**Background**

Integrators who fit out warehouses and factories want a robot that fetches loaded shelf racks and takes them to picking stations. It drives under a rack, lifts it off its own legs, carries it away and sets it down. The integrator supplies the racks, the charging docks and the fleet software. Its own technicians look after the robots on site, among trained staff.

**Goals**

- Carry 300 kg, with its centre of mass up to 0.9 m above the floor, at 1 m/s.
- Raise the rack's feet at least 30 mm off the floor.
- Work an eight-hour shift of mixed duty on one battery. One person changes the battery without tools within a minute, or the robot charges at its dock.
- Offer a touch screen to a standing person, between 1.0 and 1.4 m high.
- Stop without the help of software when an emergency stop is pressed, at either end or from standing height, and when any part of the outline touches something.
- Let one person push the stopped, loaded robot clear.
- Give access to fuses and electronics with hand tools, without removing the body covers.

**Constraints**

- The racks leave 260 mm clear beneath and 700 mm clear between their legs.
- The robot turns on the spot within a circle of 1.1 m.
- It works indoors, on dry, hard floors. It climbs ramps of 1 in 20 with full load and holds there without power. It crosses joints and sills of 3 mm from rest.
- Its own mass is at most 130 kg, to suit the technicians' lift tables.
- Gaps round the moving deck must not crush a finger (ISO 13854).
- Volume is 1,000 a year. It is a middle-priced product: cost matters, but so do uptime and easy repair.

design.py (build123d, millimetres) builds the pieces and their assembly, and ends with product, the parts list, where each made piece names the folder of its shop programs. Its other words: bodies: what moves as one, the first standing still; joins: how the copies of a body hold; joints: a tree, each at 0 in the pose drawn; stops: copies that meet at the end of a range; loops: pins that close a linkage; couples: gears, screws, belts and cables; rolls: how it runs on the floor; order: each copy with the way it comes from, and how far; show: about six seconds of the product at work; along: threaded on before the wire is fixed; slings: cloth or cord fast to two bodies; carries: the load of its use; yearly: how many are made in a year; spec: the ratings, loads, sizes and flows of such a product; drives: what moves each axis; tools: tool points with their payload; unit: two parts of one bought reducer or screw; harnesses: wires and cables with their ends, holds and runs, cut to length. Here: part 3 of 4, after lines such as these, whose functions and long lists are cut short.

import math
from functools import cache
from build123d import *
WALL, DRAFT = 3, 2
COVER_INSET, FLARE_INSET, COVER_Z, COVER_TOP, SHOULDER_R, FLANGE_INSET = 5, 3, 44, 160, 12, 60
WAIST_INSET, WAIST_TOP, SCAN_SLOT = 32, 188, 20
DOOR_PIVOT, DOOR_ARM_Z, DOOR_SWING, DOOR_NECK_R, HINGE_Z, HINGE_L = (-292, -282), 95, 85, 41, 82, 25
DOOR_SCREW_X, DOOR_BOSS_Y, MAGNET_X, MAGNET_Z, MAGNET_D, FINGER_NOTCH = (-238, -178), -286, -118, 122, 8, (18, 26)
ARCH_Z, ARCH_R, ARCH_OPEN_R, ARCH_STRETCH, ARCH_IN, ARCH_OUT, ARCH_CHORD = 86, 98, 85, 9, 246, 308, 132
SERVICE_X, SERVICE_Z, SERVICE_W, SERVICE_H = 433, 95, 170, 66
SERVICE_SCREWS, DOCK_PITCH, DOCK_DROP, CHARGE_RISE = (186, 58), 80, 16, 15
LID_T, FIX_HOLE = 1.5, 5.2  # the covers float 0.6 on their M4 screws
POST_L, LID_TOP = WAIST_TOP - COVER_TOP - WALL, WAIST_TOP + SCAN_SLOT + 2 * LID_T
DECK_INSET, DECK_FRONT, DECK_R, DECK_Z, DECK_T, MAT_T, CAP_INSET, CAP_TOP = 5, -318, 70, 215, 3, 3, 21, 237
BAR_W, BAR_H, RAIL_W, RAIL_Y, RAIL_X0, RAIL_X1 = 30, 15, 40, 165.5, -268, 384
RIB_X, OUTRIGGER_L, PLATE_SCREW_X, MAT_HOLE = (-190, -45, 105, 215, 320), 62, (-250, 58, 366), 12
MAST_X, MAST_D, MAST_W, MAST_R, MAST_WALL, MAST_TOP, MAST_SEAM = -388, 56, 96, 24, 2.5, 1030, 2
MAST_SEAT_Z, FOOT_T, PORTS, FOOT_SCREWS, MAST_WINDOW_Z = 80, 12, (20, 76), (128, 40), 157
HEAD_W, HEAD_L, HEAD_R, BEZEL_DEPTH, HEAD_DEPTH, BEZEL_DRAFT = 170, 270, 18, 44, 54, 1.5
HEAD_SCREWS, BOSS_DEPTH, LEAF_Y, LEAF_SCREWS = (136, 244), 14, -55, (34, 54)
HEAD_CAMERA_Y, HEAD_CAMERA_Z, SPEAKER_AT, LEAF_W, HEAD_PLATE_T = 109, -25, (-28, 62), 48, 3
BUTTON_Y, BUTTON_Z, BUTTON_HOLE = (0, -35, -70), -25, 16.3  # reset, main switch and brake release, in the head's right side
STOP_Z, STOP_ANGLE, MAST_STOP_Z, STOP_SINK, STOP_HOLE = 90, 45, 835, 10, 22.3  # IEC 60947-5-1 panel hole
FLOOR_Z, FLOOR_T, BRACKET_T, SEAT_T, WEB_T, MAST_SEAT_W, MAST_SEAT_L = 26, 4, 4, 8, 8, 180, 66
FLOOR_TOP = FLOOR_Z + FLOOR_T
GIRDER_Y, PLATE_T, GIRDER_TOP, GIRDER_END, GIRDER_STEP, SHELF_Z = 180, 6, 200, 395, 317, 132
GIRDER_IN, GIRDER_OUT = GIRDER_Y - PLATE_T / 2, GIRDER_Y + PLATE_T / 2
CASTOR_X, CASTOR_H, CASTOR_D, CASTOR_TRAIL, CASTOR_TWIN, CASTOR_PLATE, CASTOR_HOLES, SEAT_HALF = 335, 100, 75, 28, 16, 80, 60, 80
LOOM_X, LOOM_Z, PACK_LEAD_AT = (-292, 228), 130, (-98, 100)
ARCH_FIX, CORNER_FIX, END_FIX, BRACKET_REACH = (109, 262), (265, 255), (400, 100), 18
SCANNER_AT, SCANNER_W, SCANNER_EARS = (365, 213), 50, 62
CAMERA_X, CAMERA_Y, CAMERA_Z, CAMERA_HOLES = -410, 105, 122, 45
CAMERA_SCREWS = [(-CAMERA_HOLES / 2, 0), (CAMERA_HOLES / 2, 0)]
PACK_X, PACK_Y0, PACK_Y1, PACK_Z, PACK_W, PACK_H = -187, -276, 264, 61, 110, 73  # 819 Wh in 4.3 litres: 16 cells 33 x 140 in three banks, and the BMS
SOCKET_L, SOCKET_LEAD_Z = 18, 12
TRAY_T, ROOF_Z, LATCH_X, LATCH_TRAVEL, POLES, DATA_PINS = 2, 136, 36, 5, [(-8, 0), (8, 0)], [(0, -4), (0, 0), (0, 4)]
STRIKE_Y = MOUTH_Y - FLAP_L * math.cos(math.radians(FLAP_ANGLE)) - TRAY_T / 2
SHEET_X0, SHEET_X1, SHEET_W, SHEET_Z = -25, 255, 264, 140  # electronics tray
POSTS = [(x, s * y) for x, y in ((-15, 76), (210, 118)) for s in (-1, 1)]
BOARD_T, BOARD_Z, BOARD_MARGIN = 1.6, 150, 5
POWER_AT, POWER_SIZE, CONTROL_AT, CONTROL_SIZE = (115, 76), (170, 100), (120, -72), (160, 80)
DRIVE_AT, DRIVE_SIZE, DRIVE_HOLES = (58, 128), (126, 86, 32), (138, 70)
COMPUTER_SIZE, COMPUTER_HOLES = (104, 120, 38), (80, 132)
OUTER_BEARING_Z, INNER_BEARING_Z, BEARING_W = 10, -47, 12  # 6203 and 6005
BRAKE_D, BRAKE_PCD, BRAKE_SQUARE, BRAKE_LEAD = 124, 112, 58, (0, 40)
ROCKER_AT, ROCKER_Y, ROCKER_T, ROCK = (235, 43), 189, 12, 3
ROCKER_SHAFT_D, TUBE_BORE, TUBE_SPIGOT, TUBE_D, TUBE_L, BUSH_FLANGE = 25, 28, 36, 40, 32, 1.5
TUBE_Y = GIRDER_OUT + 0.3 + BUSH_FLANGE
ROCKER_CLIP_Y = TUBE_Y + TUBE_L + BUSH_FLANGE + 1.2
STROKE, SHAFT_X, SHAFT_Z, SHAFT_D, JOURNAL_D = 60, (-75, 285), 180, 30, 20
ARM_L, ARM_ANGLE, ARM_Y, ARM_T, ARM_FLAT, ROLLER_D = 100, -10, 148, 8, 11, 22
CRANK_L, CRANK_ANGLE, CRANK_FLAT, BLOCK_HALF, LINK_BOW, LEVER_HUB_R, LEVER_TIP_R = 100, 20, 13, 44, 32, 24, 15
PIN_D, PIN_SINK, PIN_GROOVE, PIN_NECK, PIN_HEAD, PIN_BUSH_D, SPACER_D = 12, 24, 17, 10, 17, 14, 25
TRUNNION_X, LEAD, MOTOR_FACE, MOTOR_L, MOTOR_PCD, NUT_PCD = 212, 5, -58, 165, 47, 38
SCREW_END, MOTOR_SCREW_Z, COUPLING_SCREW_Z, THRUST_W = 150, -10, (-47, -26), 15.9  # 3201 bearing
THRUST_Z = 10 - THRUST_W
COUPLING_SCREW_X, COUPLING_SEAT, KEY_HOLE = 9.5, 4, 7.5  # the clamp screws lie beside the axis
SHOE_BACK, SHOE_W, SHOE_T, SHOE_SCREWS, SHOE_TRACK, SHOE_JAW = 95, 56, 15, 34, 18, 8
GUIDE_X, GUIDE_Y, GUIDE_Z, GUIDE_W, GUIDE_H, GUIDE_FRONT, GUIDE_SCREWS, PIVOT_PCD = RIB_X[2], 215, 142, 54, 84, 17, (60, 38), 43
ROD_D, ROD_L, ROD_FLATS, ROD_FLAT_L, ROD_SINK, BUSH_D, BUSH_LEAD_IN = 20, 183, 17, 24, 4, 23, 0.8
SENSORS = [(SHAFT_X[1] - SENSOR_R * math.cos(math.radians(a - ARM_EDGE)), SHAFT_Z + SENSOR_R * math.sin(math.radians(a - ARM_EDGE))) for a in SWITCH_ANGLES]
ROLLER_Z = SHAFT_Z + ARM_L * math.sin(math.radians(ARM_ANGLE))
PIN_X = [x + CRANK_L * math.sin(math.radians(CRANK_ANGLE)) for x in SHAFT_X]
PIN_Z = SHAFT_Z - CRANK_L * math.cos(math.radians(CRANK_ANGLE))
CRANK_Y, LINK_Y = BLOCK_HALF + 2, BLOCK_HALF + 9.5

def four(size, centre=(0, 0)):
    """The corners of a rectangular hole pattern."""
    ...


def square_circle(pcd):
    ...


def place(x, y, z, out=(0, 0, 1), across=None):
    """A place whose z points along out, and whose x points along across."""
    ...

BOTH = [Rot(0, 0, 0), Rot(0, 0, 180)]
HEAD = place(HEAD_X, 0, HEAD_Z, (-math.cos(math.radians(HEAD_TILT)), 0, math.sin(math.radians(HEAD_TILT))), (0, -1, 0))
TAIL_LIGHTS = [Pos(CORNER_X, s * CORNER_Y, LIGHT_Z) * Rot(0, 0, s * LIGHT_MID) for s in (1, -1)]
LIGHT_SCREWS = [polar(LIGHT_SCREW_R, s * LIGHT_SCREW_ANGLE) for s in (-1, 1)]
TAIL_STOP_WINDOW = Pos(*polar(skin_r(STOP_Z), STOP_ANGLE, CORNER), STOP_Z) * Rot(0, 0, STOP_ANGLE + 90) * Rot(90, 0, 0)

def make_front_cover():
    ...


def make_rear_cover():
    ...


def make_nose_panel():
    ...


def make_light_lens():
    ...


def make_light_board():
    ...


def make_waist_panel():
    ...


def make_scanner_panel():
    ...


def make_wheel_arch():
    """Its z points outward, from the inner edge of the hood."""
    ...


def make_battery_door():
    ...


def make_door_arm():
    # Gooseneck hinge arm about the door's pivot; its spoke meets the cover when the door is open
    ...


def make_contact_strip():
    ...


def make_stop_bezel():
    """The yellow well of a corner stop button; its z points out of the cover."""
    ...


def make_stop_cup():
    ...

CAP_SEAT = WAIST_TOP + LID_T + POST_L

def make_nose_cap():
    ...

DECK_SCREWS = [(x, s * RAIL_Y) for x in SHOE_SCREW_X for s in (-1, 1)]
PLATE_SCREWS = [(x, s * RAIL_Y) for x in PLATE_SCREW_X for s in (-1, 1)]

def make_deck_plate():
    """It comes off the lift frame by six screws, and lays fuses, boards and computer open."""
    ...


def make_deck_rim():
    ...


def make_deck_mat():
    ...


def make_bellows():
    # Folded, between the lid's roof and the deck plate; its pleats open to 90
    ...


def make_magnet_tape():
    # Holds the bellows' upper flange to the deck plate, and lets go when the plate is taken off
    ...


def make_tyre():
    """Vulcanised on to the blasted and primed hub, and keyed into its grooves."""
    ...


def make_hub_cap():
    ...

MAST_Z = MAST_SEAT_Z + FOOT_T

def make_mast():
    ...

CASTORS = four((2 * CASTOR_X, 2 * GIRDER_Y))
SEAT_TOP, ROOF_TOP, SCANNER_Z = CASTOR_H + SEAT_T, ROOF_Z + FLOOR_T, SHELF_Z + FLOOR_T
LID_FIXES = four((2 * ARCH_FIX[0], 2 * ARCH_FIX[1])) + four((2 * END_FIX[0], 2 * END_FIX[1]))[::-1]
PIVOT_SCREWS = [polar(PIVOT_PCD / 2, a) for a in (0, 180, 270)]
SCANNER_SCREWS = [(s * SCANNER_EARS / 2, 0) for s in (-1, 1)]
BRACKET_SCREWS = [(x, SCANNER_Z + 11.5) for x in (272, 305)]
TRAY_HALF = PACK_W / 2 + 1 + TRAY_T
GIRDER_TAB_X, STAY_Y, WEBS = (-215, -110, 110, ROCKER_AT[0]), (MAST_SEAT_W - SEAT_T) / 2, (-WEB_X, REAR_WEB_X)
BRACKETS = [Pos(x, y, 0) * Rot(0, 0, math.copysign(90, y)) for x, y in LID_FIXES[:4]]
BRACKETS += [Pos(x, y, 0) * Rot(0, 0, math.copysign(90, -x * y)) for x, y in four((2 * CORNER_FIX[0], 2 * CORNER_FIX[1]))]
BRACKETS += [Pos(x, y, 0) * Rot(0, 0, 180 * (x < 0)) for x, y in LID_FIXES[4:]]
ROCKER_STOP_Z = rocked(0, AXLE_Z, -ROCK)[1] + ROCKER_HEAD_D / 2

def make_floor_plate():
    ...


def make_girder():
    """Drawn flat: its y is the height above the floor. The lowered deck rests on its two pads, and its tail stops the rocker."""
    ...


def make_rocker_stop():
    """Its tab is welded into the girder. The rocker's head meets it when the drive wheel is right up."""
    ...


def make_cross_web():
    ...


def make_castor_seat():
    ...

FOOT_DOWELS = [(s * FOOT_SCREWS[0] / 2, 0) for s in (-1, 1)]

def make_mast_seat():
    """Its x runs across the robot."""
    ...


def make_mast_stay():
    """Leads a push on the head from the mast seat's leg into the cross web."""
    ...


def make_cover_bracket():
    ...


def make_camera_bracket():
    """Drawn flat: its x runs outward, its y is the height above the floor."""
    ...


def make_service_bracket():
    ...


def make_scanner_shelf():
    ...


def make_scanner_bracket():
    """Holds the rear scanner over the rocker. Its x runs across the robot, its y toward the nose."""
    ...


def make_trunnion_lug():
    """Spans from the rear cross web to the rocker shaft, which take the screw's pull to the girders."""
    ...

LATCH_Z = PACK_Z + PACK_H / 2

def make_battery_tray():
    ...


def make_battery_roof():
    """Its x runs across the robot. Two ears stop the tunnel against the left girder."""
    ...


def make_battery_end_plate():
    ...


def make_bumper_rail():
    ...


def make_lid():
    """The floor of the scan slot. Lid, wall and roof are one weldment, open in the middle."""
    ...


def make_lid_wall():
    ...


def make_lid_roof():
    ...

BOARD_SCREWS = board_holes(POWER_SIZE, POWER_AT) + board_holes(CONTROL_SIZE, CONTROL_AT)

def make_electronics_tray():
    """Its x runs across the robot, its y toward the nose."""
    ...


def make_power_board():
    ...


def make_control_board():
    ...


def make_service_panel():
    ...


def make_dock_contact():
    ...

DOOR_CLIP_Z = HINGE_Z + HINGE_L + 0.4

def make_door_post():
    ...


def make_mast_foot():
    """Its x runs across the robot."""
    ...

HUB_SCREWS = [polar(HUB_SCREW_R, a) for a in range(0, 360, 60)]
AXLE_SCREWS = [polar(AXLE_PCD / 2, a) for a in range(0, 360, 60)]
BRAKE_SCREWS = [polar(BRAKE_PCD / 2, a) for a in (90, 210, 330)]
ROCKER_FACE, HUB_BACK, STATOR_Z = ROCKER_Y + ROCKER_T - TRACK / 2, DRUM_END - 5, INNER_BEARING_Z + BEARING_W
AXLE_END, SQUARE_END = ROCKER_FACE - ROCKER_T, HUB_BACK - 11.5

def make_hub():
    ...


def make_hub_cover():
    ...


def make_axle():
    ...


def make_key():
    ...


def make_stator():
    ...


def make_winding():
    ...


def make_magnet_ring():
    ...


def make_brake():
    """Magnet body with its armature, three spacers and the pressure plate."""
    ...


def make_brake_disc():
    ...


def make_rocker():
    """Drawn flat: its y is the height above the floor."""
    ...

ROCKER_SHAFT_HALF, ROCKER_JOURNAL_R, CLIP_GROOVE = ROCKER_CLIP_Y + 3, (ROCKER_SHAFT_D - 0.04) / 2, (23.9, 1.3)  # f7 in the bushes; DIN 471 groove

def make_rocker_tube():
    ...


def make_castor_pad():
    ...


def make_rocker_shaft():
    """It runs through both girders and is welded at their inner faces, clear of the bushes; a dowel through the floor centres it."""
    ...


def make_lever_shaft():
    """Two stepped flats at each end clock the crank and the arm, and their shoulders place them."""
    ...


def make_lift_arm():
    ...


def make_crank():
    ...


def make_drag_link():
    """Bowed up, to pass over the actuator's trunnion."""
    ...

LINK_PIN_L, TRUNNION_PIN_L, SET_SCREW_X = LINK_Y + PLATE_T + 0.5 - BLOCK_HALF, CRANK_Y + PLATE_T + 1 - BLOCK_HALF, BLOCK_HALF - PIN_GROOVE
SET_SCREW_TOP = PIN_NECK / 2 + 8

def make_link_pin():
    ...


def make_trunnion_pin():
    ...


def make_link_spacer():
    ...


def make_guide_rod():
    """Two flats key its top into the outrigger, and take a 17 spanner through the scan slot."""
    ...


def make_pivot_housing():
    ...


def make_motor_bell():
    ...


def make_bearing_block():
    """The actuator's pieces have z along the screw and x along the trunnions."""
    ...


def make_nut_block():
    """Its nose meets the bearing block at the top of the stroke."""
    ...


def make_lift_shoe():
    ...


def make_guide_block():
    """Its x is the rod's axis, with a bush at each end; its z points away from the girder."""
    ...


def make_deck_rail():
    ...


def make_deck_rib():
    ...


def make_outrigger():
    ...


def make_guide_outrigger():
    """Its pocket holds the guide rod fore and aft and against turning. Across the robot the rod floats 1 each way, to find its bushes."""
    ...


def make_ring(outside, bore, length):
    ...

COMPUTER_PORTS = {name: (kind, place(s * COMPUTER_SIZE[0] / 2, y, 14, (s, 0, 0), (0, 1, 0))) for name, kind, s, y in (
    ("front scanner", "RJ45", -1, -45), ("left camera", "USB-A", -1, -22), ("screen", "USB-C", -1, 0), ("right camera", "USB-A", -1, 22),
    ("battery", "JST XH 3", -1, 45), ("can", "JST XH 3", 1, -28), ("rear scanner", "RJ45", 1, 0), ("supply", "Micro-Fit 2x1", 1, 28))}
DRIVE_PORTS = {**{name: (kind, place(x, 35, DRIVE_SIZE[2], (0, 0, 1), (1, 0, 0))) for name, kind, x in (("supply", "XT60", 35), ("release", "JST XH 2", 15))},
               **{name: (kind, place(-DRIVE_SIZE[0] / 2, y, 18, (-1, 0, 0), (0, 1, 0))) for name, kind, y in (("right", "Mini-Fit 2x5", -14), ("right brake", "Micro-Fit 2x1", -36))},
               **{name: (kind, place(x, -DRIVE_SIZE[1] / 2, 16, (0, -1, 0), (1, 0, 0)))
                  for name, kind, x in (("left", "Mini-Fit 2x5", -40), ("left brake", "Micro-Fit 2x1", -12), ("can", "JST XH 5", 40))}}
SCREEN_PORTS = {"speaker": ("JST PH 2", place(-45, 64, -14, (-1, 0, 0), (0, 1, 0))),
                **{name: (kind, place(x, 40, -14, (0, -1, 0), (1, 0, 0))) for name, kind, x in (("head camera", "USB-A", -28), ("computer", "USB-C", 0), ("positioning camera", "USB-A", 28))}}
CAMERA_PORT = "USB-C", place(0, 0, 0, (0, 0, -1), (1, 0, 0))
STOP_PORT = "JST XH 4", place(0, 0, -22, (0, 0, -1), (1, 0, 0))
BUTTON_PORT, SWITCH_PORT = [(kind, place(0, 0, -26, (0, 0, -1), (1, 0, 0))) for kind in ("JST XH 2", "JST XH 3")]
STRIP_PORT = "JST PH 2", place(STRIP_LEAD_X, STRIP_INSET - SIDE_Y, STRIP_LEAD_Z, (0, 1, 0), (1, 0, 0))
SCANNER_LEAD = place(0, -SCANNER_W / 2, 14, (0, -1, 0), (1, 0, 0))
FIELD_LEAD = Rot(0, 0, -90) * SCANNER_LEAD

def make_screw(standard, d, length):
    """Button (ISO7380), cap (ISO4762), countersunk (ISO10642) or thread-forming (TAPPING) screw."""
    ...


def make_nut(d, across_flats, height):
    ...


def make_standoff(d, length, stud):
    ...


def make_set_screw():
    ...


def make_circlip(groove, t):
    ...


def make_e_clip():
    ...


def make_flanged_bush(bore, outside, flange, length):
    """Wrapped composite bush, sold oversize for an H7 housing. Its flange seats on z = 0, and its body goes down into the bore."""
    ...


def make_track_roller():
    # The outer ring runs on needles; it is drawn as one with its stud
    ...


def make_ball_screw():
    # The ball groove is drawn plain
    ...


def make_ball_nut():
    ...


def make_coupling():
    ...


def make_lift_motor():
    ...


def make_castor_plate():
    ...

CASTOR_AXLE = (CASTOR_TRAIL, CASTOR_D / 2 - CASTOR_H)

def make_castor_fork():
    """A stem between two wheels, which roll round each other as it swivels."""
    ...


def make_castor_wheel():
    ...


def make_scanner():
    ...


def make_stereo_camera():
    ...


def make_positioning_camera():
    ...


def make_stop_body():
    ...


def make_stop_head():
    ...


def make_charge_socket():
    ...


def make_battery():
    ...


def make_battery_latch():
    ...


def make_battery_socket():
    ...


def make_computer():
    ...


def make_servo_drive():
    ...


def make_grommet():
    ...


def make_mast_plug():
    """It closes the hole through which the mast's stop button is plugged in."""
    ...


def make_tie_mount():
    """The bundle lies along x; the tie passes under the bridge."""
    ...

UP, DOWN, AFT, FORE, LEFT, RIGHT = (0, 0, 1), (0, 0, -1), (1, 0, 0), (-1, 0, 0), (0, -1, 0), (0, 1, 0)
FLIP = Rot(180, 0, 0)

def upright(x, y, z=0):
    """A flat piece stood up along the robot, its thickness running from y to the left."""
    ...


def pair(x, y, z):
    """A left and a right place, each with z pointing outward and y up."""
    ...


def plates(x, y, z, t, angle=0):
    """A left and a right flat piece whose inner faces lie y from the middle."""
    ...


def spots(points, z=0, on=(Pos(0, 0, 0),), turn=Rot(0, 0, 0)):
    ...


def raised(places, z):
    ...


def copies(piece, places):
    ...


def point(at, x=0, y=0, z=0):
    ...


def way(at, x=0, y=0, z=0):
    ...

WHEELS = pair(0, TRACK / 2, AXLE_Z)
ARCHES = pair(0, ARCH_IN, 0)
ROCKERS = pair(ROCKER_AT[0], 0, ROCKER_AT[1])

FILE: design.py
# Each bush's joint lies across its load
ROCKER_BUSHES = [at * turn * Rot(0, 0, 90) for z, turn in ((TUBE_Y, FLIP), (TUBE_Y + TUBE_L, Rot(0, 0, 0))) for at in raised(ROCKERS, z)]
PIN_BUSHES = [at * FLIP for y, xs in ((CRANK_Y, PIN_X), (LINK_Y, PIN_X), (CRANK_Y, [TRUNNION_X])) for x in xs for at in pair(x, y, PIN_Z)]
GUIDES = [Pos(GUIDE_X, 0, 0) * turn * Pos(0, -GUIDE_Y, 0) for turn in BOTH]
GUIDE_BLOCKS = [at * Rot(0, 0, 90) for at in pair(GUIDE_X, GUIDE_Y, GUIDE_Z)]
GUIDE_BUSHES = [at * turn for s, turn in ((1, Rot(0, 0, 0)), (-1, FLIP)) for at in raised(GUIDES, GUIDE_Z + s * GUIDE_H / 2)]
SWIVELS = spots(CASTORS, CASTOR_H)
CASTOR_WHEELS = [at * twin for at in SWIVELS for twin in pair(CASTOR_AXLE[0], CASTOR_TWIN, CASTOR_AXLE[1])]
PIVOTS = [at for x in SHAFT_X for at in pair(x, GIRDER_OUT, SHAFT_Z)]
ROLLER_X = [x - ARM_L * math.cos(math.radians(ARM_ANGLE)) for x in SHAFT_X]
ROLLERS = [at for x in ROLLER_X for at in pair(x, ARM_Y + ARM_T, ROLLER_Z)]
ACTUATOR, NUT = place(TRUNNION_X, 0, PIN_Z, AFT, RIGHT), place(PIN_X[1], 0, PIN_Z, AFT, RIGHT)
LIMITS = [upright(x, -GIRDER_OUT, z) for x, z in SENSORS]
LIMIT_TIP, LIMIT_L = ARM_Y + ARM_T + 1.5 - GIRDER_OUT, 45
NOSE_TAIL = BOTH[::-1]
LIGHTS = [turn * at for turn in NOSE_TAIL for at in TAIL_LIGHTS]
SCANNERS = [turn * Pos(*SCANNER_AT, SCANNER_Z) for turn in NOSE_TAIL]
WELLS = [turn * TAIL_STOP_WINDOW * Rot(-DRAFT, 0, 0) for turn in NOSE_TAIL] + [place(MAST_X - MAST_D / 2, 0, MAST_STOP_Z, FORE, LEFT)]
STOPS = raised(WELLS, -STOP_SINK)
CAMERAS = [place(CAMERA_X, s * CAMERA_Y, CAMERA_Z, FORE, LEFT) for s in (-1, 1)]
CAMERAS += [HEAD * place(0, s * HEAD_CAMERA_Y, HEAD_CAMERA_Z, (0, s, 0), (1, 0, 0)) for s in (-1, 1)]
SERVICE = place(SERVICE_X, 0, SERVICE_Z, AFT, RIGHT)
DOCKS = spots([(s * DOCK_PITCH / 2, -DOCK_DROP) for s in (-1, 1)], 5, [SERVICE])
CHARGE = SERVICE * Pos(0, CHARGE_RISE, 5)
BUTTON_X = (BEZEL_DEPTH + BUTTON_Z) * math.tan(math.radians(BEZEL_DRAFT)) - HEAD_W / 2
BUTTONS = [HEAD * Pos(BUTTON_X, y, BUTTON_Z) * Rot(0, BEZEL_DRAFT - 90, 0) * Rot(0, 0, 90) for y in BUTTON_Y]
SOCKET = place(PACK_X, PACK_Y1 + PLATE_T, LATCH_Z, RIGHT, FORE)
PACK_GROMMET = upright(PACK_LEAD_AT[0], GIRDER_OUT, PACK_LEAD_AT[1])
MAST = Pos(MAST_X, 0, 0)
FOOT = MAST * Rot(0, 0, 90)
HEAD_FLOOR = WALL + HEAD_PLATE_T - HEAD_DEPTH

# ---------------------------------------------------------------- Wiring
# Rails: pack 25.6 V, 25 A fuse F1 -> main relay K1 (main switch) -> +24V: computer 4 A; stop chain and converter 1 A -> +12V 0.7 A: lights, limit sensors, reset and field relays -> +3V3.
#        +24V -> relays K2 and K3 in series -> VDRIVE: servo drive 18 A (40 A peak), lift 10 A fuse. K2 closes first, K4 precharges through 10 ohm, then K3 closes.
#        The controller switches K2 and K3 singly and reads the voltage behind each, so it finds a welded contact at the next start.
#        Dock contacts and charge socket, 29.2 V 10 A -> diodes -> 15 A fuse -> pack. A live charge socket opens K2 and K3, so the robot can't drive off on its lead.
# Stop chain, two channels: three stop buttons -> self-holding force-guided relay -> field relay -> RUN_A or RUN_B -> coil of K2 or K3, and one torque-off input of the servo drive.
#        The self-holding relays also drop when a contact strip takes its 8k2 loop out of the window, or when the watchdog runs out, and they stay off.
#        Only the reset button, pressed while both are off and then let go, pulls them in again.
#        Each scanner has a field contact in each field relay's coil circuit. A cleared field closes them again, and the controller drives on after 2 s.
#        It reads both channels back and stays stopped if they differ; before each run the computer trips each scanner with a test field.
# Brake release: pack -> 3 A fuse F2, ahead of F1 -> main switch at off -> release button, while it is held -> the servo drive's release input, by Brake release.
#        A stopped robot is so pushed clear by its mast, load and all; a flat pack is swapped first.
# Wheel motors with Hall sensors and encoders, and their brakes: servo drive, by the motor and brake leads; the drive by Drive supply and Drive CAN. The brakes close without power.
# Lift motor with brake and encoder: its own driver, by Lift supply and Lift CAN; the brake closes without power. Limit sensors: control board J4, by Limits.
# Stop buttons, contact strips, field contacts and lights: control board J2 and J3, by the Front and Rear loom.
# Main switch, reset and release button: power board J7, by Head switches.
# The pack's BMS counts the charge, reads the cells' temperature and ends a charge: computer, by Battery CAN.
# Scanners: computer, by Ethernet with PoE. Nose cameras and screen: computer, by USB. Head cameras and speaker: the screen's board. There is no fan.

LINK_PINS = ["+12V", "GND", "VAUX", "RUN_A", "RUN_B", "ENABLE_A", "ENABLE_B", "PACK_V", "DRIVE_V", "MID_V", "DOCK_V", "RESET"]
FRONT_PINS = ["VAUX", "A1", "VAUX", "B1", "EDGE1", "GND", "+12V", "LIGHT1", "+12V", "LIGHT2", "VFIELD", "FIELD_A", "CLEAR_B", "FIELD_B", "A1", "A2", "B1", "B2"]
REAR_PINS = ["A2", "STOP_A", "B2", "STOP_B", "EDGE2", "GND", "+12V", "LIGHT3", "+12V", "LIGHT4", "FIELD_A", "CLEAR_A", "FIELD_B", "GND"]
HEAD_PINS = ["KEY", "ON", "RELEASE", "+12V", "RESET"]
LIMIT_PINS = ["+12V", "LOWER", "GND", "+12V", "UPPER", "GND"]
CAN_PINS = ["CANH", "CANL", "GND"]
SERVO_PINS = [*CAN_PINS, "RUN_A", "RUN_B"]
MOTOR_PINS = ["U", "V", "W", "+5V", "0V", "HALL_U", "HALL_V", "HALL_W", "ENC_A", "ENC_B"]


def ties_on(host, z, **ties):
    return {name: (host, Pos(x, y, z) * Rot(0, 0, angle), d) for name, (x, y, angle, d) in ties.items()}


# Tie mounts: the copy that bears each, its place, and the bundle's diameter
TIES = {
    **ties_on("Electronics tray-1", SHEET_Z + TRAY_T, pack=(-5, 108, 0, 8), pc=(-8, 32, 0, 3), pc_can=(-8, -32, 0, 3), front=(-5, -102, 0, 6), rear=(240, -102, 0, 6),
              lift=(80, 17, 0, 5), lift_can=(70, -20, 0, 3), lan1=(38, 0, 0, 5), lan2=(135, 0, 0, 5), lan3=(232, 0, 0, 5), service=(240, 98, 0, 8), head1=(2, 88, 0, 5)),
    **ties_on("Battery roof-1", ROOF_TOP, roof1=(-140, -102, 0, 6), roof2=(-235, -102, 0, 6), roof3=(-235, 112, 90, 3), head2=(-140, 88, 0, 5), head3=(-205, 88, 0, 5)),
    **ties_on("Floor plate-1", FLOOR_TOP, front1=(-276, -45, 90, 3), front2=(-276, 45, 90, 3), rear1=(276, -60, 90, 4), rear2=(276, 70, 90, 4),
              left1=(14, -85, 90, 6), left2=(18, 30, 90, 6), right=(-88, 134, 90, 6), can1=(103, -105, 90, 4), can2=(99, 35, 90, 4), panel=(355, 58, -35, 8),
              brake1=(42, -85, 90, 3), brake2=(46, 30, 90, 3), brake3=(-58, 88, 0, 3)),
    **{f"{side}{k}": (f"Castor seat-{k}", Pos(LOOM_X[0], s * y, SEAT_TOP) * Rot(0, 0, 90), 4) for side, y in (("in", 147), ("out", 213)) for k, s in ((1, -1), (2, 1))},
    "in4": ("Girder-2", place(246, GIRDER_IN, 80, LEFT, UP), 5),
    **{name: (f"Cover bracket-{k}", BRACKETS[k - 1] * place(BRACKET_T / 2 - BRACKET_REACH, 0, z, AFT, RIGHT), d)
       for name, k, z, d in (("pack_can", 6, 134, 3), ("out3", 7, 122, 4), ("out4", 8, 122, 5))},
    **{f"mast{k}": ("Mast-1", place(MAST_X + s * (MAST_D / 2 - MAST_WALL), y, z, (-s, 0, 0), UP), 4)
       for k, (s, y, z) in enumerate(((-1, -12, 205), (-1, -12, 770), (-1, 12, 205), (-1, 12, 985), (-1, 0, 240), (1, 14, 620), (1, 6, 985)), 1)},
    "tunnel": ("Battery tray-1", place(PACK_X + TRAY_HALF, 218, LATCH_Z, AFT, RIGHT), 8),
    **{f"scanner{k}": (f"Cover bracket-{j}", BRACKETS[j - 1] * place(-BRACKET_REACH - BRACKET_T / 2, 0, 141, FORE, RIGHT), 5) for k, j in ((1, 12), (2, 9))},
    "drive": ("Girder-2", place(93, GIRDER_IN, 125, LEFT, UP), 8),
    "release": ("Girder-2", place(73, GIRDER_IN, 125, LEFT, UP), 3),
    "limit": ("Girder-1", place(180, -GIRDER_IN, 118, RIGHT, AFT), 6),
}


def harness(name, after, ends, runs, breakouts=(), **conductors):
    holds = {tie: {"tie": f"Tie mount-{k}", "at": point(at, z=4.5 + d / 2), "along": way(at, x=1)}
             for k, (tie, (_, at, d)) in enumerate(TIES.items(), 1) if any(tie in stretch["via"] for stretch in runs)}
    return {"name": name, "after": after, "ends": ends, "holds": {**holds, **dict(breakouts)}, "runs": runs, **conductors}


def via(*stations, **words):
    return {"via": [list(s) if isinstance(s, tuple) else s for s in stations], **words}


def power(ref):
    return {"board": "Power board-1", "ref": ref, "keyed": "label"}


def control(ref):
    return {"board": "Control board-1", "ref": ref}


def end(copy, by, at, **words):
    """The wires leave along z of the place, their row along its x."""
    return {"on": copy, "by": by, "at": point(at), "out": way(at, z=1), "row": way(at, x=1), **words}


def port(copy, at, socket, **words):
    return end(copy, socket[0], at * socket[1], **words)

def computer(name):
    return port("Computer-1", Pos(PACK_X, 0, ROOF_TOP), COMPUTER_PORTS[name], keyed="label")


def servo(name):
    return port("Servo drive-1", Pos(*DRIVE_AT, FLOOR_TOP), DRIVE_PORTS[name])


def screen(name):
    return port("Touch screen-1", HEAD, SCREEN_PORTS[name], keyed="label")


def stop_plug(k):
    return port(f"Stop button-{k}", STOPS[k - 1], STOP_PORT)


def wires(nets, size, colours, amps, a="a", b="b", first=1):
    """From the pins of a, beginning at first, to the pins of b."""
    return [[net, f"{a}.{first + k}", f"{b}.{k + 1}", f"{size} {colour}", amps] for k, (net, colour) in enumerate(zip(nets, colours.split()))]


def lead(name, after, a, b, stations, conductors, **words):
    return harness(name, after, {"a": a, "b": b}, [via("a", *stations, "b", **words)], wires=conductors)


def can_lead(name, after, a, b, stations, pins=CAN_PINS):
    return lead(name, after, a, b, stations, wires(pins, "AWG26", "yellow green black orange violet", 0.05), cover="twisted")


def patch(name, after, kind, a, b, amps, *runs):
    cable = {"kind": kind, "d": 5 if kind == "Cat6" else 3.5, "from": "a", "to": "b", "amps": amps}
    return harness(name, after, {"a": a, "b": b}, list(runs), cables=[cable])


def motor_lead(k, side, length, *stations):
    """It comes out of the hollow axle in a slack loop, which takes the rocker's travel."""
    at = WHEELS[k - 1]
    stator = end(f"Stator-{k}", "lead", at * place(0, 30, 2, (0, -1, 0), (1, 0, 0)), pitch=0.5)
    cores = wires(MOTOR_PINS, "AWG16 PTFE", "yellow green blue", 10)
    cores += wires(MOTOR_PINS, "AWG28 PTFE", "yellow green blue red black brown orange violet white grey", 0.05)[3:]
    return lead(f"{side.title()} motor", "Pin bush-9", stator, {**servo(side), "fitted_in_place": True, "amps": 13}, [length, point(at, z=-12), point(at, z=AXLE_END), *stations], cores)


def brake_lead(k, side, *stations):
    coil = end(f"Brake-{k}", "lead", WHEELS[k - 1] * Pos(*BRAKE_LEAD, ROCKER_FACE) * FLIP, pitch=2)
    return lead(f"{side.title()} brake", "Pin bush-9", coil, {**servo(f"{side} brake"), "keyed": "label"}, stations, wires(["BRAKE+", "BRAKE-"], "AWG22 PTFE", "red black", 0.8), cover="twisted")


def loom(name, ref, pins, k, ends, runs, more):
    """The stop button, contact strip, scanner's field contacts and two lights of one end."""
    ends = {"a": control(ref), "stop": stop_plug(k), **{f"light{j}": {"board": f"Light board-{2 * k - 2 + j}", "ref": "J1"} for j in (1, 2)}, **ends,
            "strip": port(f"Contact strip-{k}", NOSE_TAIL[k - 1], STRIP_PORT, keyed="label"), "field": end(f"Laser scanner-{k}", "lead", SCANNERS[k - 1] * FIELD_LEAD, pitch=2)}
    cores = wires(pins, "AWG24", "red orange red yellow", 0.1, b="stop") + wires(pins[4:], "AWG24", "brown white", 0.01, b="strip", first=5)
    cores += wires(pins[10:], "AWG24", "violet grey pink green", 0.01, b="field", first=11)
    for j in (1, 2):
        cores += wires(["+12V", pins[5 + 2 * j] + ">LIGHT"], "AWG26", "red blue", 0.06, b=f"light{j}", first=5 + 2 * j)
    return harness(name, f"Contact strip-{k}", ends, runs, wires=cores + more)


def grommet(k, side):
    return LOOM_X[k], side * GIRDER_Y, LOOM_Z - 5


def lift_lead(s):
    return end("Lift motor-1", "lead", ACTUATOR * Rot(0, 0, -20 * s) * place(0, 26, MOTOR_FACE - MOTOR_L + 15, (0, 1, 0), (0, 0, 1)), pitch=2 + s)


def dock_ring(k):
    return {"on": f"Contact nut-{k}", "by": "ring M6", "at": point(DOCKS[k - 1], z=-10.2), "out": [0, 3 - 2 * k, 0], "row": FORE}


SLEEVED = {"cover": "braid"}
HARNESSES = [
    motor_lead(1, "left", 240, (0, -160, 80), (10, -118, 46), "left1", 120, "left2", 47),
    motor_lead(2, "right", 265, (-8, 160, 80), (-45, 160, 66), (-80, 162, 44), "right", 92, (-72, 111, 44)),
    brake_lead(1, "left", 170, (0, -170, 118), (24, -135, 70), (41, -108, 42), "brake1", 120, "brake2", 48),
    brake_lead(2, "right", 215, (0, 170, 118), (-30, 122, 100), (-82, 92, 62), "brake3", 50),
    lead("Battery", "@tray", end("Battery socket-1", "lead", SOCKET * place(-19, 0, SOCKET_LEAD_Z, (-1, 0, 0), (0, 1, 0)), pitch=7), {**power("J1"), "fitted_in_place": True},
         [110, (-138, 283, LATCH_Z), (-120, 270, LATCH_Z), (-123, 244, LATCH_Z), "tunnel", 200, (PACK_LEAD_AT[0] - 3, GIRDER_Y, PACK_LEAD_AT[1]), (-88, 142, 112), (-50, 113, 143), "pack",
          110, (16, 108, 175), (30, 106, 202)], wires(["GND", "VBAT"], "AWG12 silicone", "black red", 22)),
    can_lead("Battery CAN", "Computer-1", end("Battery socket-1", "lead", SOCKET * place(19, 0, SOCKET_LEAD_Z, (1, 0, 0), (0, 1, 0)), pitch=2), computer("battery"),
             [100, (-242, 281, 104), (-250, 258, 126), "pack_can", 190, (-290, 228, 135), (LOOM_X[0], GIRDER_Y, LOOM_Z + 5), (-280, 155, 142), (-242, 138, 150), "roof3",
              100, (-248, 76, 148), (-264, 54, 154)]),
    lead("Brake release", "@tray", power("J9"), servo("release"), [110, (73, 130, 182), (73, 162, 165), "release", 65], wires(["RELEASE", "GND"], "AWG22", "orange black", 1.9), cover="twisted"),
    lead("Drive supply", "@tray", power("J2"), servo("supply"), [182, (160, 110, 200), (105, 146, 184), "drive", 51], wires(["GND", "VDRIVE"], "AWG12 silicone", "black red", 18)),
    lead("Lift supply", "@tray", lift_lead(1), power("J3"), [135, (8, 14, 158), (35, 17, 165), "lift", 90, (104, 22, 170), (120, 33, 188)],
         wires(["GND", "VLIFT"], "AWG18 silicone", "black red", 5), cover="twisted"),
    can_lead("Lift CAN", "@tray", control("J7"), lift_lead(-1), [75, (104, -30, 176), (90, -20, 158), "lift_can", 125, (35, -19, 165), (8, -14, 158)]),
    can_lead("Drive CAN", "@tray", control("J6"), servo("can"), [210, (103, -120, 178), (103, -144, 140), (103, -140, 60), "can1", 143, "can2", 50], SERVO_PINS),
    lead("Link", "@tray", power("J8"), control("J1"), [105, (84, 0, 188)], wires(LINK_PINS, "AWG24", "red black orange yellow green blue violet grey white brown pink blue", 0.5)),
    lead("Computer supply", "Computer-1", power("J4"), computer("supply"), [85, (32, 42, 184), (14, 34, 160), "pc", 125, (-75, 30, 152)], wires(["VPC", "GND"], "AWG20", "red black", 1.6)),
    can_lead("Computer CAN", "Computer-1", control("J5"), computer("can"), [85, (36, -48, 176), (14, -35, 156), "pc_can", 130, (-75, -30, 152)]),
    harness("Limits", "@tray", {"a": control("J4"), **{f"s{k}": end(f"Limit sensor-{k}", "lead", LIMITS[k - 1] * Pos(0, 0, LIMIT_TIP + LIMIT_L)) for k in (1, 2)}},
            [via("a", 150, (136, -120, 182), (136, -150, 155), (148, -168, 122), "limit", **SLEEVED),
             via("limit", 160, (212, -160, 124), (231, -180, 132), (234, -220, 138), (246, -226, 152), "s1"),
             via("limit", 165, (208, -161, 126), (225, -180, 135), (228, -220, 146), (238, -228, 170), "s2")],
            cables=[{"kind": "3x0.14 cable", "d": 3, "from": "a", "to": f"s{k + 1}",
                     "cores": [[LIMIT_PINS[3 * k + j], str(3 * k + j + 1), str(j + 1), colour, 0.02] for j, colour in enumerate(("brown", "black", "blue"))]} for k in (0, 1)]),
    loom("Front loom", "J2", FRONT_PINS, 1, {"mast": stop_plug(3)},
         [via("a", 100, (39, -94, 190), (19, -100, 162), "front", 138, "roof1", 97, "roof2", **SLEEVED),
          via("roof2", 102, (-278, -108, 130), "in1", 75, grommet(0, -1), "out1", **SLEEVED),
          via("roof2", 160, (-266, -100, 127), (-274, -84, 64), "front1", 93, "front2", 142, (-279, 86, 62), (-290, 120, 107), "in2", 75, grommet(0, 1), "out2", **SLEEVED),
          via("roof2", 247, (-285, -80, 164), (-335, -14, 166), (-365, -7, 164), (-398, -10, 178), "mast1", **SLEEVED),
          via("mast1", 570, "mast2", **SLEEVED), via("mast2", 135, (-375, -20, 800), (-367, -8, 825), "mast"),
          via("out1", 138, (-308, -238, 114), (-340, -234, 92), (-362, -226, 89), "stop"),
          via("out1", 115, (-304, -236, 112), (-318, -265, 102), "light1"),
          via("out1", 95, (-294, -234, 124), (-302, -228, 146), "field"),
          via("out2", 195, (-315, 246, 110), (-390, 240, 108), "light2"),
          via("out2", 135, (-290, 238, 104), (-288, 252, 60), (-288, 266, 39), "strip")],
         wires(FRONT_PINS[14:], "AWG24", "orange brown yellow green", 0.1, b="mast", first=15)),
    loom("Rear loom", "J3", REAR_PINS, 2, {},
         [via("a", 95, (200, -94, 190), (216, -100, 162), "rear", **SLEEVED),
          via("rear", 260, (272, -106, 138), (268, -128, 114), (240, -146, 114), grommet(1, -1), (229, -225, 124), (240, -258, 122), "out3", **SLEEVED),
          via("rear", 165, (272, -100, 130), (278, -92, 55), "rear1", 133, "rear2", 130, (264, 118, 42), (255, 158, 52), "in4",
              180, (241, 162, 106), (231, 163, 122), grommet(1, 1), (229, 225, 124), (240, 258, 122), "out4", **SLEEVED),
          via("out4", 168, (305, 258, 108), (335, 236, 92), (358, 227, 90), "stop"),
          via("out4", 115, (290, 270, 114), (310, 280, 104), "light1"),
          via("out4", 120, (292, 254, 128), (302, 220, 148), "field"),
          via("out3", 220, (330, -262, 110), (398, -238, 106), "light2"),
          via("out3", 130, (290, -262, 105), (291, -256, 60), (288, -266, 39), "strip")], []),
    harness("Service", "@service panel",
            {"dock": power("J5"), "charge": power("J6"), "minus": dock_ring(1), "plus": dock_ring(2), "socket": end("Charge socket-1", "solder", CHARGE * Pos(0, 0, -16) * FLIP, pitch=6)},
            [via("dock", 105, (200, 78, 190), (214, 95, 160), "service"), via("charge", 115, (202, 60, 192), (214, 90, 162), "service"),
             via("service", 195, (283, 95, 132), (312, 84, 55), "panel", **SLEEVED),
             via("panel", 135, (398, 20, 50), (421, -8, 76), "minus"), via("panel", 120, (395, 22, 55), (417, 10, 76), "plus"), via("panel", 135, (385, 35, 60), (391, 8, 102), "socket")],
            wires=[["GND", "dock.1", "minus.1", "AWG16 silicone black", 10], ["DOCK", "dock.2", "plus.1", "AWG16 silicone red", 10],
                   *wires(["GND", "SOCKET"], "AWG16 silicone", "black red", 10, "charge", "socket")]),
    harness("Head switches", "Computer-1",
            {"a": power("J7"), "reset": port("Reset button-1", BUTTONS[0], BUTTON_PORT, keyed="label"), "switch": port("Main switch-1", BUTTONS[1], SWITCH_PORT),
             "free": port("Release button-1", BUTTONS[2], BUTTON_PORT, keyed="label")},
            [via("a", 75, (30, 85, 182), (18, 87, 160), "head1", 144, "head2", 66, "head3", 285, (-245, 84, 164), (-335, 16, 173), (-362, 2, 175), (-398, 0, 198), "mast5",
                 385, "mast6", 370, (-371, 25, MAST_STOP_Z), "mast7", 145, (-370, 5, MAST_TOP), point(HEAD, -3, -38, -HEAD_DEPTH), "fork", **SLEEVED),
             *[via("fork", length, point(HEAD, -30, y, -28), name) for name, length, y in zip(("reset", "switch", "free"), (95, 85, 95), BUTTON_Y)]],
            {"fork": {"at": point(HEAD, -8, -36, -38), "along": way(HEAD, -0.6, 0, 0.8)}},
            wires=[*wires(HEAD_PINS, "AWG22", "red", 1.9, b="switch"), ["ON", "a.2", "switch.2", "AWG22 yellow", 0.05], ["OFF", "switch.3", "free.1", "AWG22 brown", 1.9],
                   ["RELEASE", "a.3", "free.2", "AWG22 orange", 1.9], *wires(HEAD_PINS[3:], "AWG24", "violet blue", 0.01, b="reset", first=4)]),
    patch("Front scanner", "Computer-1", "Cat6", end("Laser scanner-1", "lead", SCANNERS[0] * SCANNER_LEAD), computer("front scanner"), 0.1,
          via("a", 95, "scanner1", 150, (-356, -62, 146), (-305, -48, 152), "b")),
    patch("Rear scanner", "Computer-1", "Cat6", end("Laser scanner-2", "lead", SCANNERS[1] * SCANNER_LEAD), computer("rear scanner"), 0.1,
          via("a", 95, "scanner2", 220, (358, 28, 148), (290, 0, 151), "lan3", 99, "lan2", 99, "lan1", 160, (-10, 0, 151), "b")),
    *[patch(f"{side.title()} camera", "Computer-1", "USB cable", port(f"Stereo camera-{k}", CAMERAS[k - 1], CAMERA_PORT, exit=DOWN), computer(f"{side} camera"), 0.4,
            via("a", 215, (-394, s * 98, 94), (-380, s * 82, 92), (-340, s * 70, 102), (-305, s * 32, 142), "b")) for k, side, s in ((1, "left", -1), (2, "right", 1))],
    patch("Screen", "Computer-1", "USB cable", computer("screen"), screen("computer"), 2,
          via("a", 185, (-330, 4, 156), (-365, 6, 160), (-398, 10, 176), "mast3"), via("mast3", 790, (-400, 26, MAST_STOP_Z), "mast4"),
          via("mast4", 220, (-386, 4, MAST_TOP), point(HEAD, 0, LEAF_Y, -HEAD_DEPTH), point(HEAD, 0, -20, -20), "b")),
    patch("Head camera", "@head plate", "USB cable", port("Stereo camera-3", CAMERAS[2], CAMERA_PORT), screen("head camera"), 0.4,
          via("a", 130, point(HEAD, -8, -62, -16), point(HEAD, -26, -22, -12), "b")),
    patch("Positioning camera", "@head plate", "USB cable", port("Positioning camera-1", CAMERAS[3], CAMERA_PORT), screen("positioning camera"), 0.2,
          via("a", 205, point(HEAD, 20, 58, -34), point(HEAD, 68, 20, -32), point(HEAD, 50, -18, -22), "b")),
    lead("Speaker", "@head plate", end("Speaker-1", "solder", HEAD * place(SPEAKER_AT[0], SPEAKER_AT[1] - 18, HEAD_FLOOR + 9, (0, -1, 0), (1, 0, 0)), pitch=3), screen("speaker"),
         [110, point(HEAD, -45, 20, -36), point(HEAD, -68, 42, -22)], wires(["SPK+", "SPK-"], "AWG26", "red black", 0.5), cover="twisted"),
]


# Screws by their use: standard, diameter, length. Every metric screw, pin and nut of the drives, lift, castors and mast goes in with medium thread locker.
SCREWS = {
    "Castor screw": ("ISO7380", 8, 12), "Hub screw": ("ISO7380", 3, 10), "Hub cap screw": ("ISO7380", 5, 8), "Axle screw": ("ISO7380", 6, 20),
    "Brake screw": ("ISO7380", 5, 20), "Pivot screw": ("ISO7380", 5, 16), "Motor screw": ("ISO4762", 4, 55), "Nut screw": ("ISO4762", 5, 20),
    "Guide screw": ("ISO4762", 6, 55), "Deck screw": ("ISO10642", 8, 30), "Unit screw": ("ISO7380", 4, 8), "Computer screw": ("ISO7380", 4, 6),
    "Tray screw": ("ISO7380", 5, 10), "Board screw": ("ISO7380", 3, 8), "Camera screw": ("ISO7380", 3, 8), "Panel screw": ("ISO7380", 4, 10),
    "Cover screw": ("ISO7380", 4, 10), "Arch screw": ("ISO7380", 4, 8), "Lid screw": ("ISO7380", 4, 10), "Mast screw": ("ISO4762", 6, 20),
    "Foot screw": ("ISO4762", 8, 20), "Head screw": ("ISO7380", 4, 10), "Lens screw": ("TAPPING", 2.9, 13), "Shell screw": ("TAPPING", 2.9, 9.5),
    "Door screw": ("TAPPING", 2.9, 13), "Post screw": ("ISO7380", 6, 12), "Socket screw": ("ISO7380", 4, 10), "Deck rod screw": ("ISO7380", 8, 20),
    "Plate screw": ("ISO7380", 5, 12), "Bracket screw": ("ISO7380", 5, 10), "Coupling screw": ("ISO4762", 4, 12),
}


def screws(name, places):
    return copies(make_screw(*SCREWS[name]), places)


if __name__ == "__main__":
    assembly = Compound(children=[
        Pos(0, 0, FLOOR_Z) * make_floor_plate(),  # Floor plate-1
        *copies(make_girder(), plates(0, GIRDER_IN, 0, PLATE_T)),  # Girder
        *copies(make_cross_web(), [place(x, 0, 0, AFT, RIGHT) for x in WEBS]),  # Cross web
        *copies(make_rocker_stop(), raised(NOSE_TAIL, ROCKER_STOP_Z)),  # Rocker stop
        *copies(make_castor_seat(), spots(CASTORS[:2])),  # Castor seat
        FOOT * make_mast_seat(),  # Mast seat-1
        *copies(make_mast_stay(), plates(0, (MAST_SEAT_W - SEAT_T - PLATE_T) / 2, 0, PLATE_T)),  # Mast stay
        *copies(make_cover_bracket(), BRACKETS),  # Cover bracket
        *copies(make_camera_bracket(), [place(CAMERA_X + 3, -CAMERA_Y, 0, FORE, LEFT), place(CAMERA_X, CAMERA_Y, 0, AFT, RIGHT)]),  # Camera bracket
        place(SERVICE_X - BRACKET_T, 0, 0, AFT, RIGHT) * make_service_bracket(),  # Service bracket-1
        SCANNERS[0] * Pos(0, 0, -FLOOR_T) * make_scanner_shelf(),  # Scanner shelf-1
        Rot(0, 0, 90) * make_scanner_bracket(),  # Scanner bracket-1
        *screws("Bracket screw", [place(x, GIRDER_IN - 3, z, LEFT) for x, z in BRACKET_SCREWS]),  # Bracket screw
        ROCKERS[0] * make_rocker_shaft(),  # Rocker shaft-1
        Pos(ROCKER_AT[0], 0, FLOOR_Z - 1) * make_ring(6.01, 0, 30),  # Shaft dowel-1
        *copies(make_trunnion_lug(), plates(TRUNNION_X, CRANK_Y, 0, PLATE_T)),  # Trunnion lug
        Pos(PACK_X, 0, 0) * make_battery_tray(),  # Battery tray-1
        Pos(PACK_X, 0, 0) * Rot(0, 0, 90) * make_battery_roof(),  # Battery roof-1
        upright(PACK_X, PACK_Y1 + PLATE_T) * make_battery_end_plate(),  # Battery end plate-1
        *copies(make_bumper_rail(), raised(NOSE_TAIL, FLOOR_TOP)),  # Bumper rail
        *copies(make_grommet(), [at for x in LOOM_X for at in plates(x, GIRDER_IN, LOOM_Z, PLATE_T)] + [PACK_GROMMET]),  # Grommet
        *copies(make_castor_plate(), SWIVELS),  # Castor plate
        *copies(make_castor_fork(), SWIVELS),  # Castor fork
        *copies(make_castor_wheel(), CASTOR_WHEELS),  # Castor wheel
        *screws("Castor screw", spots(four((CASTOR_HOLES, CASTOR_HOLES)), -4, SWIVELS, FLIP)),  # Castor screw

        *copies(make_axle(), WHEELS),  # Axle
        *copies(make_key(), WHEELS),  # Key
        *copies(make_stator(), WHEELS),  # Stator
        *copies(make_winding(), WHEELS),  # Winding
        *copies(make_magnet_ring(), WHEELS),  # Magnet ring
        *copies(make_ring(56, 48, 2), raised(WHEELS, STATOR_Z)),  # Encoder ring
        *copies(make_ring(24.4, 17, BEARING_W), raised(WHEELS, OUTER_BEARING_Z)),  # Wheel bearing inner
        *copies(make_ring(40, 25, BEARING_W), raised(WHEELS, OUTER_BEARING_Z)),  # Wheel bearing outer
        *copies(make_ring(32, 25, BEARING_W), raised(WHEELS, INNER_BEARING_Z)),  # Cover bearing inner
        *copies(make_ring(47, 32.6, BEARING_W), raised(WHEELS, INNER_BEARING_Z)),  # Cover bearing outer
        *copies(make_hub(), WHEELS),  # Hub
        *copies(make_hub_cover(), WHEELS),  # Hub cover
        *screws("Hub screw", spots(HUB_SCREWS, HUB_BACK, WHEELS, FLIP)),  # Hub screw
        *copies(make_tyre(), WHEELS),  # Tyre
        *copies(make_hub_cap(), WHEELS),  # Hub cap
        *screws("Hub cap screw", raised(WHEELS, 31)),  # Hub cap screw
        *copies(make_brake(), WHEELS),  # Brake
        *copies(make_brake_disc(), WHEELS),  # Brake disc
        *copies(make_rocker(), plates(0, ROCKER_Y, 0, ROCKER_T)),  # Rocker
        *copies(make_rocker_tube(), raised(ROCKERS, TUBE_Y)),  # Rocker tube
        *copies(make_castor_pad(), [at * turn for at, turn in zip(SWIVELS[2:], NOSE_TAIL)]),  # Castor pad
        *copies(make_flanged_bush(ROCKER_SHAFT_D, TUBE_BORE, 35, 16.5), ROCKER_BUSHES),  # Rocker bush
        *copies(make_ring(35, ROCKER_SHAFT_D + 0.1, 1), raised(ROCKERS, ROCKER_CLIP_Y - 1)),  # Rocker shim
        *copies(make_circlip(CLIP_GROOVE[0], 1.2), raised(ROCKERS, ROCKER_CLIP_Y)),  # Rocker clip
        *screws("Axle screw", spots(AXLE_SCREWS, AXLE_END, WHEELS, FLIP)),  # Axle screw
        *screws("Brake screw", spots(BRAKE_SCREWS, AXLE_END, WHEELS, FLIP)),  # Brake screw

        *copies(make_lever_shaft(), [upright(x, 0, SHAFT_Z) for x in SHAFT_X]),  # Lever shaft
        *copies(make_lift_arm(), [at for x in SHAFT_X for at in plates(x, ARM_Y, SHAFT_Z, ARM_T, 180 - ARM_ANGLE)]),  # Lift arm
        *copies(make_crank(), [at for x in SHAFT_X for at in plates(x, CRANK_Y, SHAFT_Z, PLATE_T, CRANK_ANGLE - 90)]),  # Crank
        *copies(make_track_roller(), ROLLERS),  # Track roller
        *copies(make_ring(25, 10.5, 4), raised(ROLLERS, -ARM_T - 4)),  # Roller washer
        *copies(make_nut(10, 16, 8.4), raised(ROLLERS, -ARM_T - 12.4)),  # Roller nut
        *copies(make_pivot_housing(), PIVOTS),  # Pivot housing
        *copies(make_ring(23.04, JOURNAL_D, 15), raised(PIVOTS, -PLATE_T)),  # Pivot bush
        *screws("Pivot screw", spots(PIVOT_SCREWS, 9, PIVOTS)),  # Pivot screw
        *copies(make_drag_link(), plates(PIN_X[0], LINK_Y, PIN_Z, PLATE_T)),  # Drag link
        upright(PIN_X[0], BLOCK_HALF, PIN_Z) * make_link_spacer(),  # Link spacer-1
        *copies(make_flanged_bush(PIN_D, PIN_BUSH_D, 20, 7), PIN_BUSHES),  # Pin bush
        *copies(make_link_pin(), [at for x in PIN_X for at in pair(x, BLOCK_HALF, PIN_Z)]),  # Link pin
        *copies(make_trunnion_pin(), pair(TRUNNION_X, BLOCK_HALF, PIN_Z)),  # Trunnion pin
        *copies(make_set_screw(), spots([(x, s * SET_SCREW_X) for x in (*PIN_X, TRUNNION_X) for s in (-1, 1)], PIN_Z + SET_SCREW_TOP)),  # Set screw
        ACTUATOR * make_bearing_block(),  # Bearing block-1
        ACTUATOR * Pos(0, 0, THRUST_Z) * make_ring(19, 12, THRUST_W),  # Screw bearing inner-1
        ACTUATOR * Pos(0, 0, THRUST_Z) * make_ring(32, 19.2, THRUST_W),  # Screw bearing outer-1
        ACTUATOR * make_ball_screw(),  # Ball screw-1
        ACTUATOR * Pos(0, 0, THRUST_Z - 6) * make_nut(12, 18, 6),  # Lock nut-1
        ACTUATOR * make_coupling(),  # Coupling-1
        *screws("Coupling screw", [ACTUATOR * place(COUPLING_SCREW_X, COUPLING_SEAT, z, (0, 1, 0)) for z in COUPLING_SCREW_Z]),  # Coupling screw
        ACTUATOR * make_motor_bell(),  # Motor bell-1
        ACTUATOR * make_lift_motor(),  # Lift motor-1
        ACTUATOR * Pos(0, 0, MOTOR_FACE - 19.9) * make_ring(12, 0, 41),  # Lift motor shaft-1
        *screws("Motor screw", spots(square_circle(MOTOR_PCD), MOTOR_SCREW_Z, [ACTUATOR])),  # Motor screw
        NUT * make_nut_block(),  # Nut block-1
        NUT * make_ball_nut(),  # Ball nut-1
        *screws("Nut screw", spots(square_circle(NUT_PCD), 30, [NUT])),  # Nut screw
        *copies(make_lift_shoe(), [at for x in SHAFT_X for at in plates(x - SHOE_BACK, RAIL_Y - SHOE_T / 2, ROLLER_Z, SHOE_T)]),  # Lift shoe
        *copies(make_guide_block(), GUIDE_BLOCKS),  # Guide block
        *screws("Guide screw", spots(four(GUIDE_SCREWS), GUIDE_FRONT, GUIDE_BLOCKS)),  # Guide screw
        *copies(make_flanged_bush(ROD_D + 0.05, BUSH_D, 30, 21.5), GUIDE_BUSHES),  # Guide bush
        *copies(make_guide_rod(), raised(GUIDES, DECK_Z + ROD_SINK - ROD_L)),  # Guide rod
        *copies(make_ring(8, 0, LIMIT_L), raised(LIMITS, LIMIT_TIP)),  # Limit sensor
        *copies(make_nut(8, 13, 4), LIMITS),  # Sensor nut
        Pos(0, 0, DECK_Z + BAR_H) * make_deck_plate(),  # Deck plate-1
        Pos(0, 0, DECK_Z) * make_deck_rim(),  # Deck rim-1
        *copies(make_deck_rail(), spots([(0, -RAIL_Y), (0, RAIL_Y)], DECK_Z)),  # Deck rail
        *copies(make_deck_rib(), [Pos(x, 0, DECK_Z) * Rot(0, 0, 90) for x in RIB_X]),  # Deck rib
        *copies(make_outrigger(), [Pos(x, 0, DECK_Z) * Rot(0, 0, a) for x in RIB_X if x != GUIDE_X for a in (-90, 90)]),  # Outrigger
        *copies(make_guide_outrigger(), [Pos(GUIDE_X, 0, DECK_Z) * Rot(0, 0, a) for a in (-90, 90)]),  # Guide outrigger
        *screws("Deck screw", spots(DECK_SCREWS, DECK_Z + BAR_H - 0.04)),  # Deck screw
        *screws("Deck rod screw", raised(GUIDES, DECK_Z + BAR_H - 5)),  # Deck rod screw
        *screws("Plate screw", spots(PLATE_SCREWS, DECK_Z + BAR_H + DECK_T)),  # Plate screw
        Pos(0, 0, LID_TOP) * make_bellows(),  # Bellows-1
        Pos(0, 0, DECK_Z + BAR_H) * make_magnet_tape(),  # Magnet tape-1
        Pos(0, 0, DECK_Z + BAR_H + DECK_T) * make_deck_mat(),  # Deck mat-1

        Pos(PACK_X, 0, 0) * make_battery(),  # Battery-1
        Pos(PACK_X, 0, 0) * make_battery_latch(),  # Battery latch-1
        SOCKET * make_battery_socket(),  # Battery socket-1
        *copies(make_ring(4, 0, 26 + SOCKET_LEAD_Z), spots(POLES, -26, [SOCKET])),  # Battery contact
        *copies(make_ring(1.5, 0, 24 + SOCKET_LEAD_Z), spots(DATA_PINS, -24, [SOCKET])),  # Data contact
        *screws("Socket screw", spots([(0, -19), (0, 19)], 5, [SOCKET])),  # Socket screw
        Pos(*DRIVE_AT, FLOOR_TOP) * make_servo_drive(),  # Servo drive-1
        *copies(make_scanner(), SCANNERS),  # Laser scanner
        *screws("Unit screw", spots(four(DRIVE_HOLES, DRIVE_AT), FLOOR_TOP + 4)),  # Unit screw
        *screws("Unit screw", spots(SCANNER_SCREWS, 4, SCANNERS)),  # Unit screw
        Pos(PACK_X, 0, ROOF_TOP) * make_computer(),  # Computer-1
        *screws("Computer screw", spots(four(COMPUTER_HOLES, (PACK_X, 0)), ROOF_TOP + 2)),  # Computer screw
        *copies(make_standoff(5, SHEET_Z - FLOOR_TOP, 0), spots(POSTS, FLOOR_TOP)),  # Tray post
        Pos(0, 0, SHEET_Z) * Rot(0, 0, 90) * make_electronics_tray(),  # Electronics tray-1
        *screws("Tray screw", spots(POSTS, SHEET_Z + TRAY_T) + spots(POSTS, FLOOR_Z, turn=FLIP)),  # Tray screw

        *copies(make_ring(4.2, 3, BOARD_Z - SHEET_Z), spots(BOARD_SCREWS, SHEET_Z)),  # Board standoff
        Pos(*POWER_AT, BOARD_Z) * make_power_board(),  # Power board-1
        Pos(*CONTROL_AT, BOARD_Z) * make_control_board(),  # Control board-1
        *screws("Board screw", spots(BOARD_SCREWS, BOARD_Z + BOARD_T)),  # Board screw
        *copies(make_stereo_camera(), CAMERAS[:3]),  # Stereo camera
        CAMERAS[3] * make_positioning_camera(),  # Positioning camera-1
        *screws("Camera screw", spots(CAMERA_SCREWS, -3, CAMERAS[:2], FLIP) + spots(CAMERA_SCREWS, -HEAD_PLATE_T, CAMERAS[2:], FLIP)),  # Camera screw
        SERVICE * make_service_panel(),  # Service panel-1
        *screws("Panel screw", spots(four(SERVICE_SCREWS), 5, [SERVICE])),  # Panel screw
        *copies(make_dock_contact(), DOCKS),  # Dock contact
        *copies(make_nut(6, 10, 5.2), raised(DOCKS, -10.2) + raised(DOCKS, -16.4)),  # Contact nut
        CHARGE * make_charge_socket(),  # Charge socket-1
        *copies(make_nut(16, 19, 3), raised(BUTTONS, -WALL - 3) + raised([CHARGE], -8)),  # Panel nut
        *copies(make_tie_mount(), [at for _, at, _ in TIES.values()]),  # Tie mount

        *copies(make_contact_strip(), NOSE_TAIL),  # Contact strip
        *copies(make_wheel_arch(), ARCHES),  # Wheel arch
        *screws("Arch screw", spots([(s * ARCH_FIX[0], ARCH_Z) for s in (-1, 1)], WALL, ARCHES)),  # Arch screw
        make_front_cover(),  # Front cover-1
        make_rear_cover(),  # Rear cover-1
        make_nose_panel(),  # Nose panel-1
        *copies(make_light_board(), LIGHTS),  # Light board
        *copies(make_light_lens(), LIGHTS),  # Light lens
        *screws("Lens screw", spots(LIGHT_SCREWS, -WALL, LIGHTS, FLIP)),  # Lens screw
        *copies(make_stop_bezel(), WELLS[:2]),  # Stop bezel
        WELLS[2] * make_stop_cup(),  # Stop cup-1
        *copies(make_stop_body(), STOPS),  # Stop button
        *copies(make_stop_head(), STOPS),  # Stop head
        *copies(make_ring(28, 22, 4), raised(STOPS, -6)),  # Stop nut
        Pos(*DOOR_PIVOT) * make_door_post(),  # Door post-1
        *screws("Post screw", spots([DOOR_PIVOT], FLOOR_Z, turn=FLIP)),  # Post screw
        Pos(*DOOR_PIVOT, DOOR_CLIP_Z) * Rot(0, 0, -135) * make_e_clip(),  # Door clip-1
        Pos(*DOOR_PIVOT, DOOR_ARM_Z) * make_door_arm(),  # Door arm-1
        Pos(*DOOR_PIVOT, HINGE_Z) * make_ring(12.04, 8.02, HINGE_L),  # Door bush-1
        make_battery_door(),  # Battery door-1
        *screws("Door screw", [place(x, DOOR_BOSS_Y + 6, DOOR_ARM_Z + 5, RIGHT) for x in DOOR_SCREW_X]),  # Door screw
        upright(MAGNET_X, STRIKE_Y, MAGNET_Z) * make_ring(MAGNET_D, 0, 3),  # Door magnet-1
        *copies(make_waist_panel(), NOSE_TAIL),  # Waist panel
        *copies(make_scanner_panel(), NOSE_TAIL),  # Scanner panel
        *screws("Cover screw", spots(four((2 * CORNER_FIX[0], 2 * CORNER_FIX[1])), COVER_TOP + WALL)),  # Cover screw
        *copies(make_standoff(4, POST_L, 10), spots(LID_FIXES, COVER_TOP + WALL) + spots(LID_FIXES[6:], WAIST_TOP + LID_T)),  # Lid post
        Pos(0, 0, WAIST_TOP) * make_lid(),  # Lid-1
        make_lid_wall(),  # Lid wall-1
        Pos(0, 0, LID_TOP - LID_T) * make_lid_roof(),  # Lid roof-1
        make_nose_cap(),  # Nose cap-1
        *screws("Lid screw", spots(LID_FIXES[:6], WAIST_TOP + LID_T) + spots(LID_FIXES[6:], CAP_SEAT + 2.5)),  # Lid screw

        FOOT * Pos(0, 0, MAST_SEAT_Z) * make_mast_foot(),  # Mast foot-1
        *copies(make_ring(6.01, 0, 16), spots(FOOT_DOWELS, MAST_SEAT_Z - SEAT_T, [FOOT])),  # Foot dowel
        *screws("Foot screw", spots(four(FOOT_SCREWS), MAST_Z, [FOOT])),  # Foot screw
        MAST * make_mast(),  # Mast-1
        place(MAST_X + MAST_D / 2, 0, MAST_STOP_Z, AFT) * make_mast_plug(),  # Mast plug-1
        *screws("Mast screw", spots(four(PORTS), MAST_SEAT_Z + 6.5, [MAST], FLIP) + spots(four(PORTS), MAST_TOP + BRACKET_T, [MAST])),  # Mast screw
